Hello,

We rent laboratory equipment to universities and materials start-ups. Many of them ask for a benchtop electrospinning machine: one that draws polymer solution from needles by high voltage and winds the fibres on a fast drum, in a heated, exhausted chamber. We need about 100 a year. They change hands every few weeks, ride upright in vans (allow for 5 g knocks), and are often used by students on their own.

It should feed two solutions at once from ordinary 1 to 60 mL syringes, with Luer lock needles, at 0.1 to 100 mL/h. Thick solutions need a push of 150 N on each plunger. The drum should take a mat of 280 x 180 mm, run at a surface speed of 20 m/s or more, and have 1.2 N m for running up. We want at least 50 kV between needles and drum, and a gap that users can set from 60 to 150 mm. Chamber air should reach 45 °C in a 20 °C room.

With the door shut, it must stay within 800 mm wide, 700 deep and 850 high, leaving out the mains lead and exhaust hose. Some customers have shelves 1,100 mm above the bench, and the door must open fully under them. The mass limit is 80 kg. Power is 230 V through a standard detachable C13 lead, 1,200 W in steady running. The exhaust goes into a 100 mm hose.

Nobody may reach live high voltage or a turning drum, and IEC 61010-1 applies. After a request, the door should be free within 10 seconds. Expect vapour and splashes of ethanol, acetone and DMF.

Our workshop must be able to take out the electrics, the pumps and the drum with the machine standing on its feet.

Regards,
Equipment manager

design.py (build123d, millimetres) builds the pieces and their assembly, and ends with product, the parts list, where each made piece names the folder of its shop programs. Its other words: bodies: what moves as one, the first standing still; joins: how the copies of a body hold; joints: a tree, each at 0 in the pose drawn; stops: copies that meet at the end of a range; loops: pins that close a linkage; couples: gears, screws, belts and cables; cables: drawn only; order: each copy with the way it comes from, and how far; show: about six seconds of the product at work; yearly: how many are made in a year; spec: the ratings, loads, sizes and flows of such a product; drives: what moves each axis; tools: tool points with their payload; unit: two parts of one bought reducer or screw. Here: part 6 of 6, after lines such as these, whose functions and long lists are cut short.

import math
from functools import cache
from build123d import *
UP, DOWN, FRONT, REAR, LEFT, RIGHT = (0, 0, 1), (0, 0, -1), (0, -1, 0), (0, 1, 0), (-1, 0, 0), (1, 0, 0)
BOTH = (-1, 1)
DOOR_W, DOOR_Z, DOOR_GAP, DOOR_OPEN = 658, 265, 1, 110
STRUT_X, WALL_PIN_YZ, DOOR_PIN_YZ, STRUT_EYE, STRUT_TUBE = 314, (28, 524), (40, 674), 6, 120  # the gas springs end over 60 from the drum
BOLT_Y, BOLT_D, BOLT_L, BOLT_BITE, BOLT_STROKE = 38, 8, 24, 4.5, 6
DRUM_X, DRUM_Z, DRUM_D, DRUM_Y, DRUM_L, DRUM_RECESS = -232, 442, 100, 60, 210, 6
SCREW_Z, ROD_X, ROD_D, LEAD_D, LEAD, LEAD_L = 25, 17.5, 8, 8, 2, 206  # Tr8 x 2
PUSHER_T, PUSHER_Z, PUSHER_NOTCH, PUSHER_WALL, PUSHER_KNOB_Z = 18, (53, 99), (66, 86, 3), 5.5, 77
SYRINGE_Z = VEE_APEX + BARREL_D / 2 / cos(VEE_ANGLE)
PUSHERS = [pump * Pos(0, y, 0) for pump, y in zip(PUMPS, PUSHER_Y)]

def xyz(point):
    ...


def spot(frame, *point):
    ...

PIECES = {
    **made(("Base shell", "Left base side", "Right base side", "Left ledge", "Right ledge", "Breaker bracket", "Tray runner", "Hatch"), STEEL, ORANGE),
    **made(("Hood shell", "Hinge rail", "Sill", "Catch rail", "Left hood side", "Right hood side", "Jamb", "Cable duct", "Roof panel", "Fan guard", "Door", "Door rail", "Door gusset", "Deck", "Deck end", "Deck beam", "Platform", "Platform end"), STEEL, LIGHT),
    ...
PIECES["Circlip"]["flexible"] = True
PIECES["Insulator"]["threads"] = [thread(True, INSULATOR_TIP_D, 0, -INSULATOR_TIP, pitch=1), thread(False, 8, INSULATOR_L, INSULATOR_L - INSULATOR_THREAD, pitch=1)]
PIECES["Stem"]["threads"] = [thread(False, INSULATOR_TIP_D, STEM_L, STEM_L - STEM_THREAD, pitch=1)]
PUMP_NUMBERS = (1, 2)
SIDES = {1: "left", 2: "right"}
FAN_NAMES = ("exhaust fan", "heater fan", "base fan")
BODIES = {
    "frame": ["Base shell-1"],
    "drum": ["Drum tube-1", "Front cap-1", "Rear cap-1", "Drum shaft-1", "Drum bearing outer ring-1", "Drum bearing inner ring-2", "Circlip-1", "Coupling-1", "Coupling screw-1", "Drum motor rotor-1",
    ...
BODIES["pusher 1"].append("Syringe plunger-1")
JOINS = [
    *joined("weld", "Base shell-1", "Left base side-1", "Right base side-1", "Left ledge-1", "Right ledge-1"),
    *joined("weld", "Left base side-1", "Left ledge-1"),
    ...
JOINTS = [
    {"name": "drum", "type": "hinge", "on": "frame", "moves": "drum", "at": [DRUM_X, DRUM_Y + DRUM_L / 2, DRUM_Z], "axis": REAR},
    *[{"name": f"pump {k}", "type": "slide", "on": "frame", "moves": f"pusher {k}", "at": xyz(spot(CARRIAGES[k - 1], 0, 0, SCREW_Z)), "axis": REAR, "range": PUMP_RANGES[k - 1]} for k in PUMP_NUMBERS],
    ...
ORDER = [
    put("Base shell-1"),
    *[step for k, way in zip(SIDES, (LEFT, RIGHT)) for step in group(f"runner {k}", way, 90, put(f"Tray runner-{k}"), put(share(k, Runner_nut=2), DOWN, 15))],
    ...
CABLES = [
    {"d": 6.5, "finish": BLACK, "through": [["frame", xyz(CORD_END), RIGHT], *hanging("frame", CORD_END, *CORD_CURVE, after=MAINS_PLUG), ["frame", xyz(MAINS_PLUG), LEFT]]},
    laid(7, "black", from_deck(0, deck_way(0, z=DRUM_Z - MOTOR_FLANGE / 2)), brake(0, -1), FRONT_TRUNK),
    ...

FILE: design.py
product = {
    "name": "Benchtop electrospinning machine",
    "yearly": 100,
    "pieces": PIECES,
    "bodies": BODIES,
    "joins": JOINS,
    "joints": JOINTS,
    "stops": [{"joint": "door", "at": 0, "between": ["Door-1", "Door magnet-1"]}, {"joint": "door", "at": DOOR_OPEN, "between": ["Gas spring tube-1", "Gas spring rod-1"]}],
    "loops": [{"between": [f"{side} spring tube", "door"], "at": [a * STRUT_X, *DOOR_PIN_YZ], "axis": RIGHT} for a, side in zip(BOTH, SIDES.values())],
    "couples": [{"follows": f"screw {k}", "drive": f"pump {k}", "ratio": -360 / LEAD, "between": [f"Lead screw-{k}", f"Lead nut-{k}"], "unit": True} for k in PUMP_NUMBERS],
    "drives": [
        {"joint": "drum", "by": ["Drum motor-1", "Drum motor rotor-1"], "rated": 0.42, "peak": 1.2, "speed": 4500 * 6},
        *[{"joint": f"pump {k}", "by": [f"Stepper-{k}", f"Lead screw-{k}"], "rated": 150, "peak": 200, "speed": 10} for k in PUMP_NUMBERS],
        *[{"joint": name, "by": [f"Fan frame-{k}", f"Fan rotor-{k}"], "rated": 0.008, "peak": 0.015, "speed": 2400 * 6} for k, name in enumerate(FAN_NAMES, 1)],
        {"joint": "bolt", "by": ["Door lock-1", "Door lock bolt-1"], "rated": 5, "peak": 8, "speed": 60}],
    "tools": [{"on": "Drum tube-1", "at": [DRUM_X, DRUM_Y + DRUM_L / 2, DRUM_Z], "payload_kg": 0.1},
              *[{"on": f"Pusher-{k}", "at": xyz(spot(PUSHERS[k - 1], 0, PUSHER_T, SYRINGE_Z)), "payload_kg": 0.1} for k in PUMP_NUMBERS]],
    "cables": CABLES,
    "order": ORDER,
    "show": [
        {"move": {"bolt": BOLT_STROKE}, "seconds": 0.1},
        {"move": {"door": DOOR_OPEN}, "seconds": 1.2},
        {"move": {"gap": -6, "tilt": 20, "pump 1": -60, "pump 2": -45}, "seconds": 1.2},
        {"move": {"door": 0}, "seconds": 1},
        {"move": {"bolt": 0}, "seconds": 0.1},
        {"light": True, "seconds": 0.2},
        {"move": {"drum": 2160, "pump 1": 20, "pump 2": 50, **dict.fromkeys(FAN_NAMES, 1440)}, "seconds": 3, "steady": True}],
    "spec": {"grams": 71000,  # a budget by assemblies, not a weighed figure
             "volts": 230, "watts": 1200, "hot": {"Heater-1": 110},  # the heater's thermostat holds its body there
             "loads": [{"joint": "drum", "newton_metres": 1.2}, *[{"joint": f"pump {k}", "newtons": 150} for k in PUMP_NUMBERS]]},
}
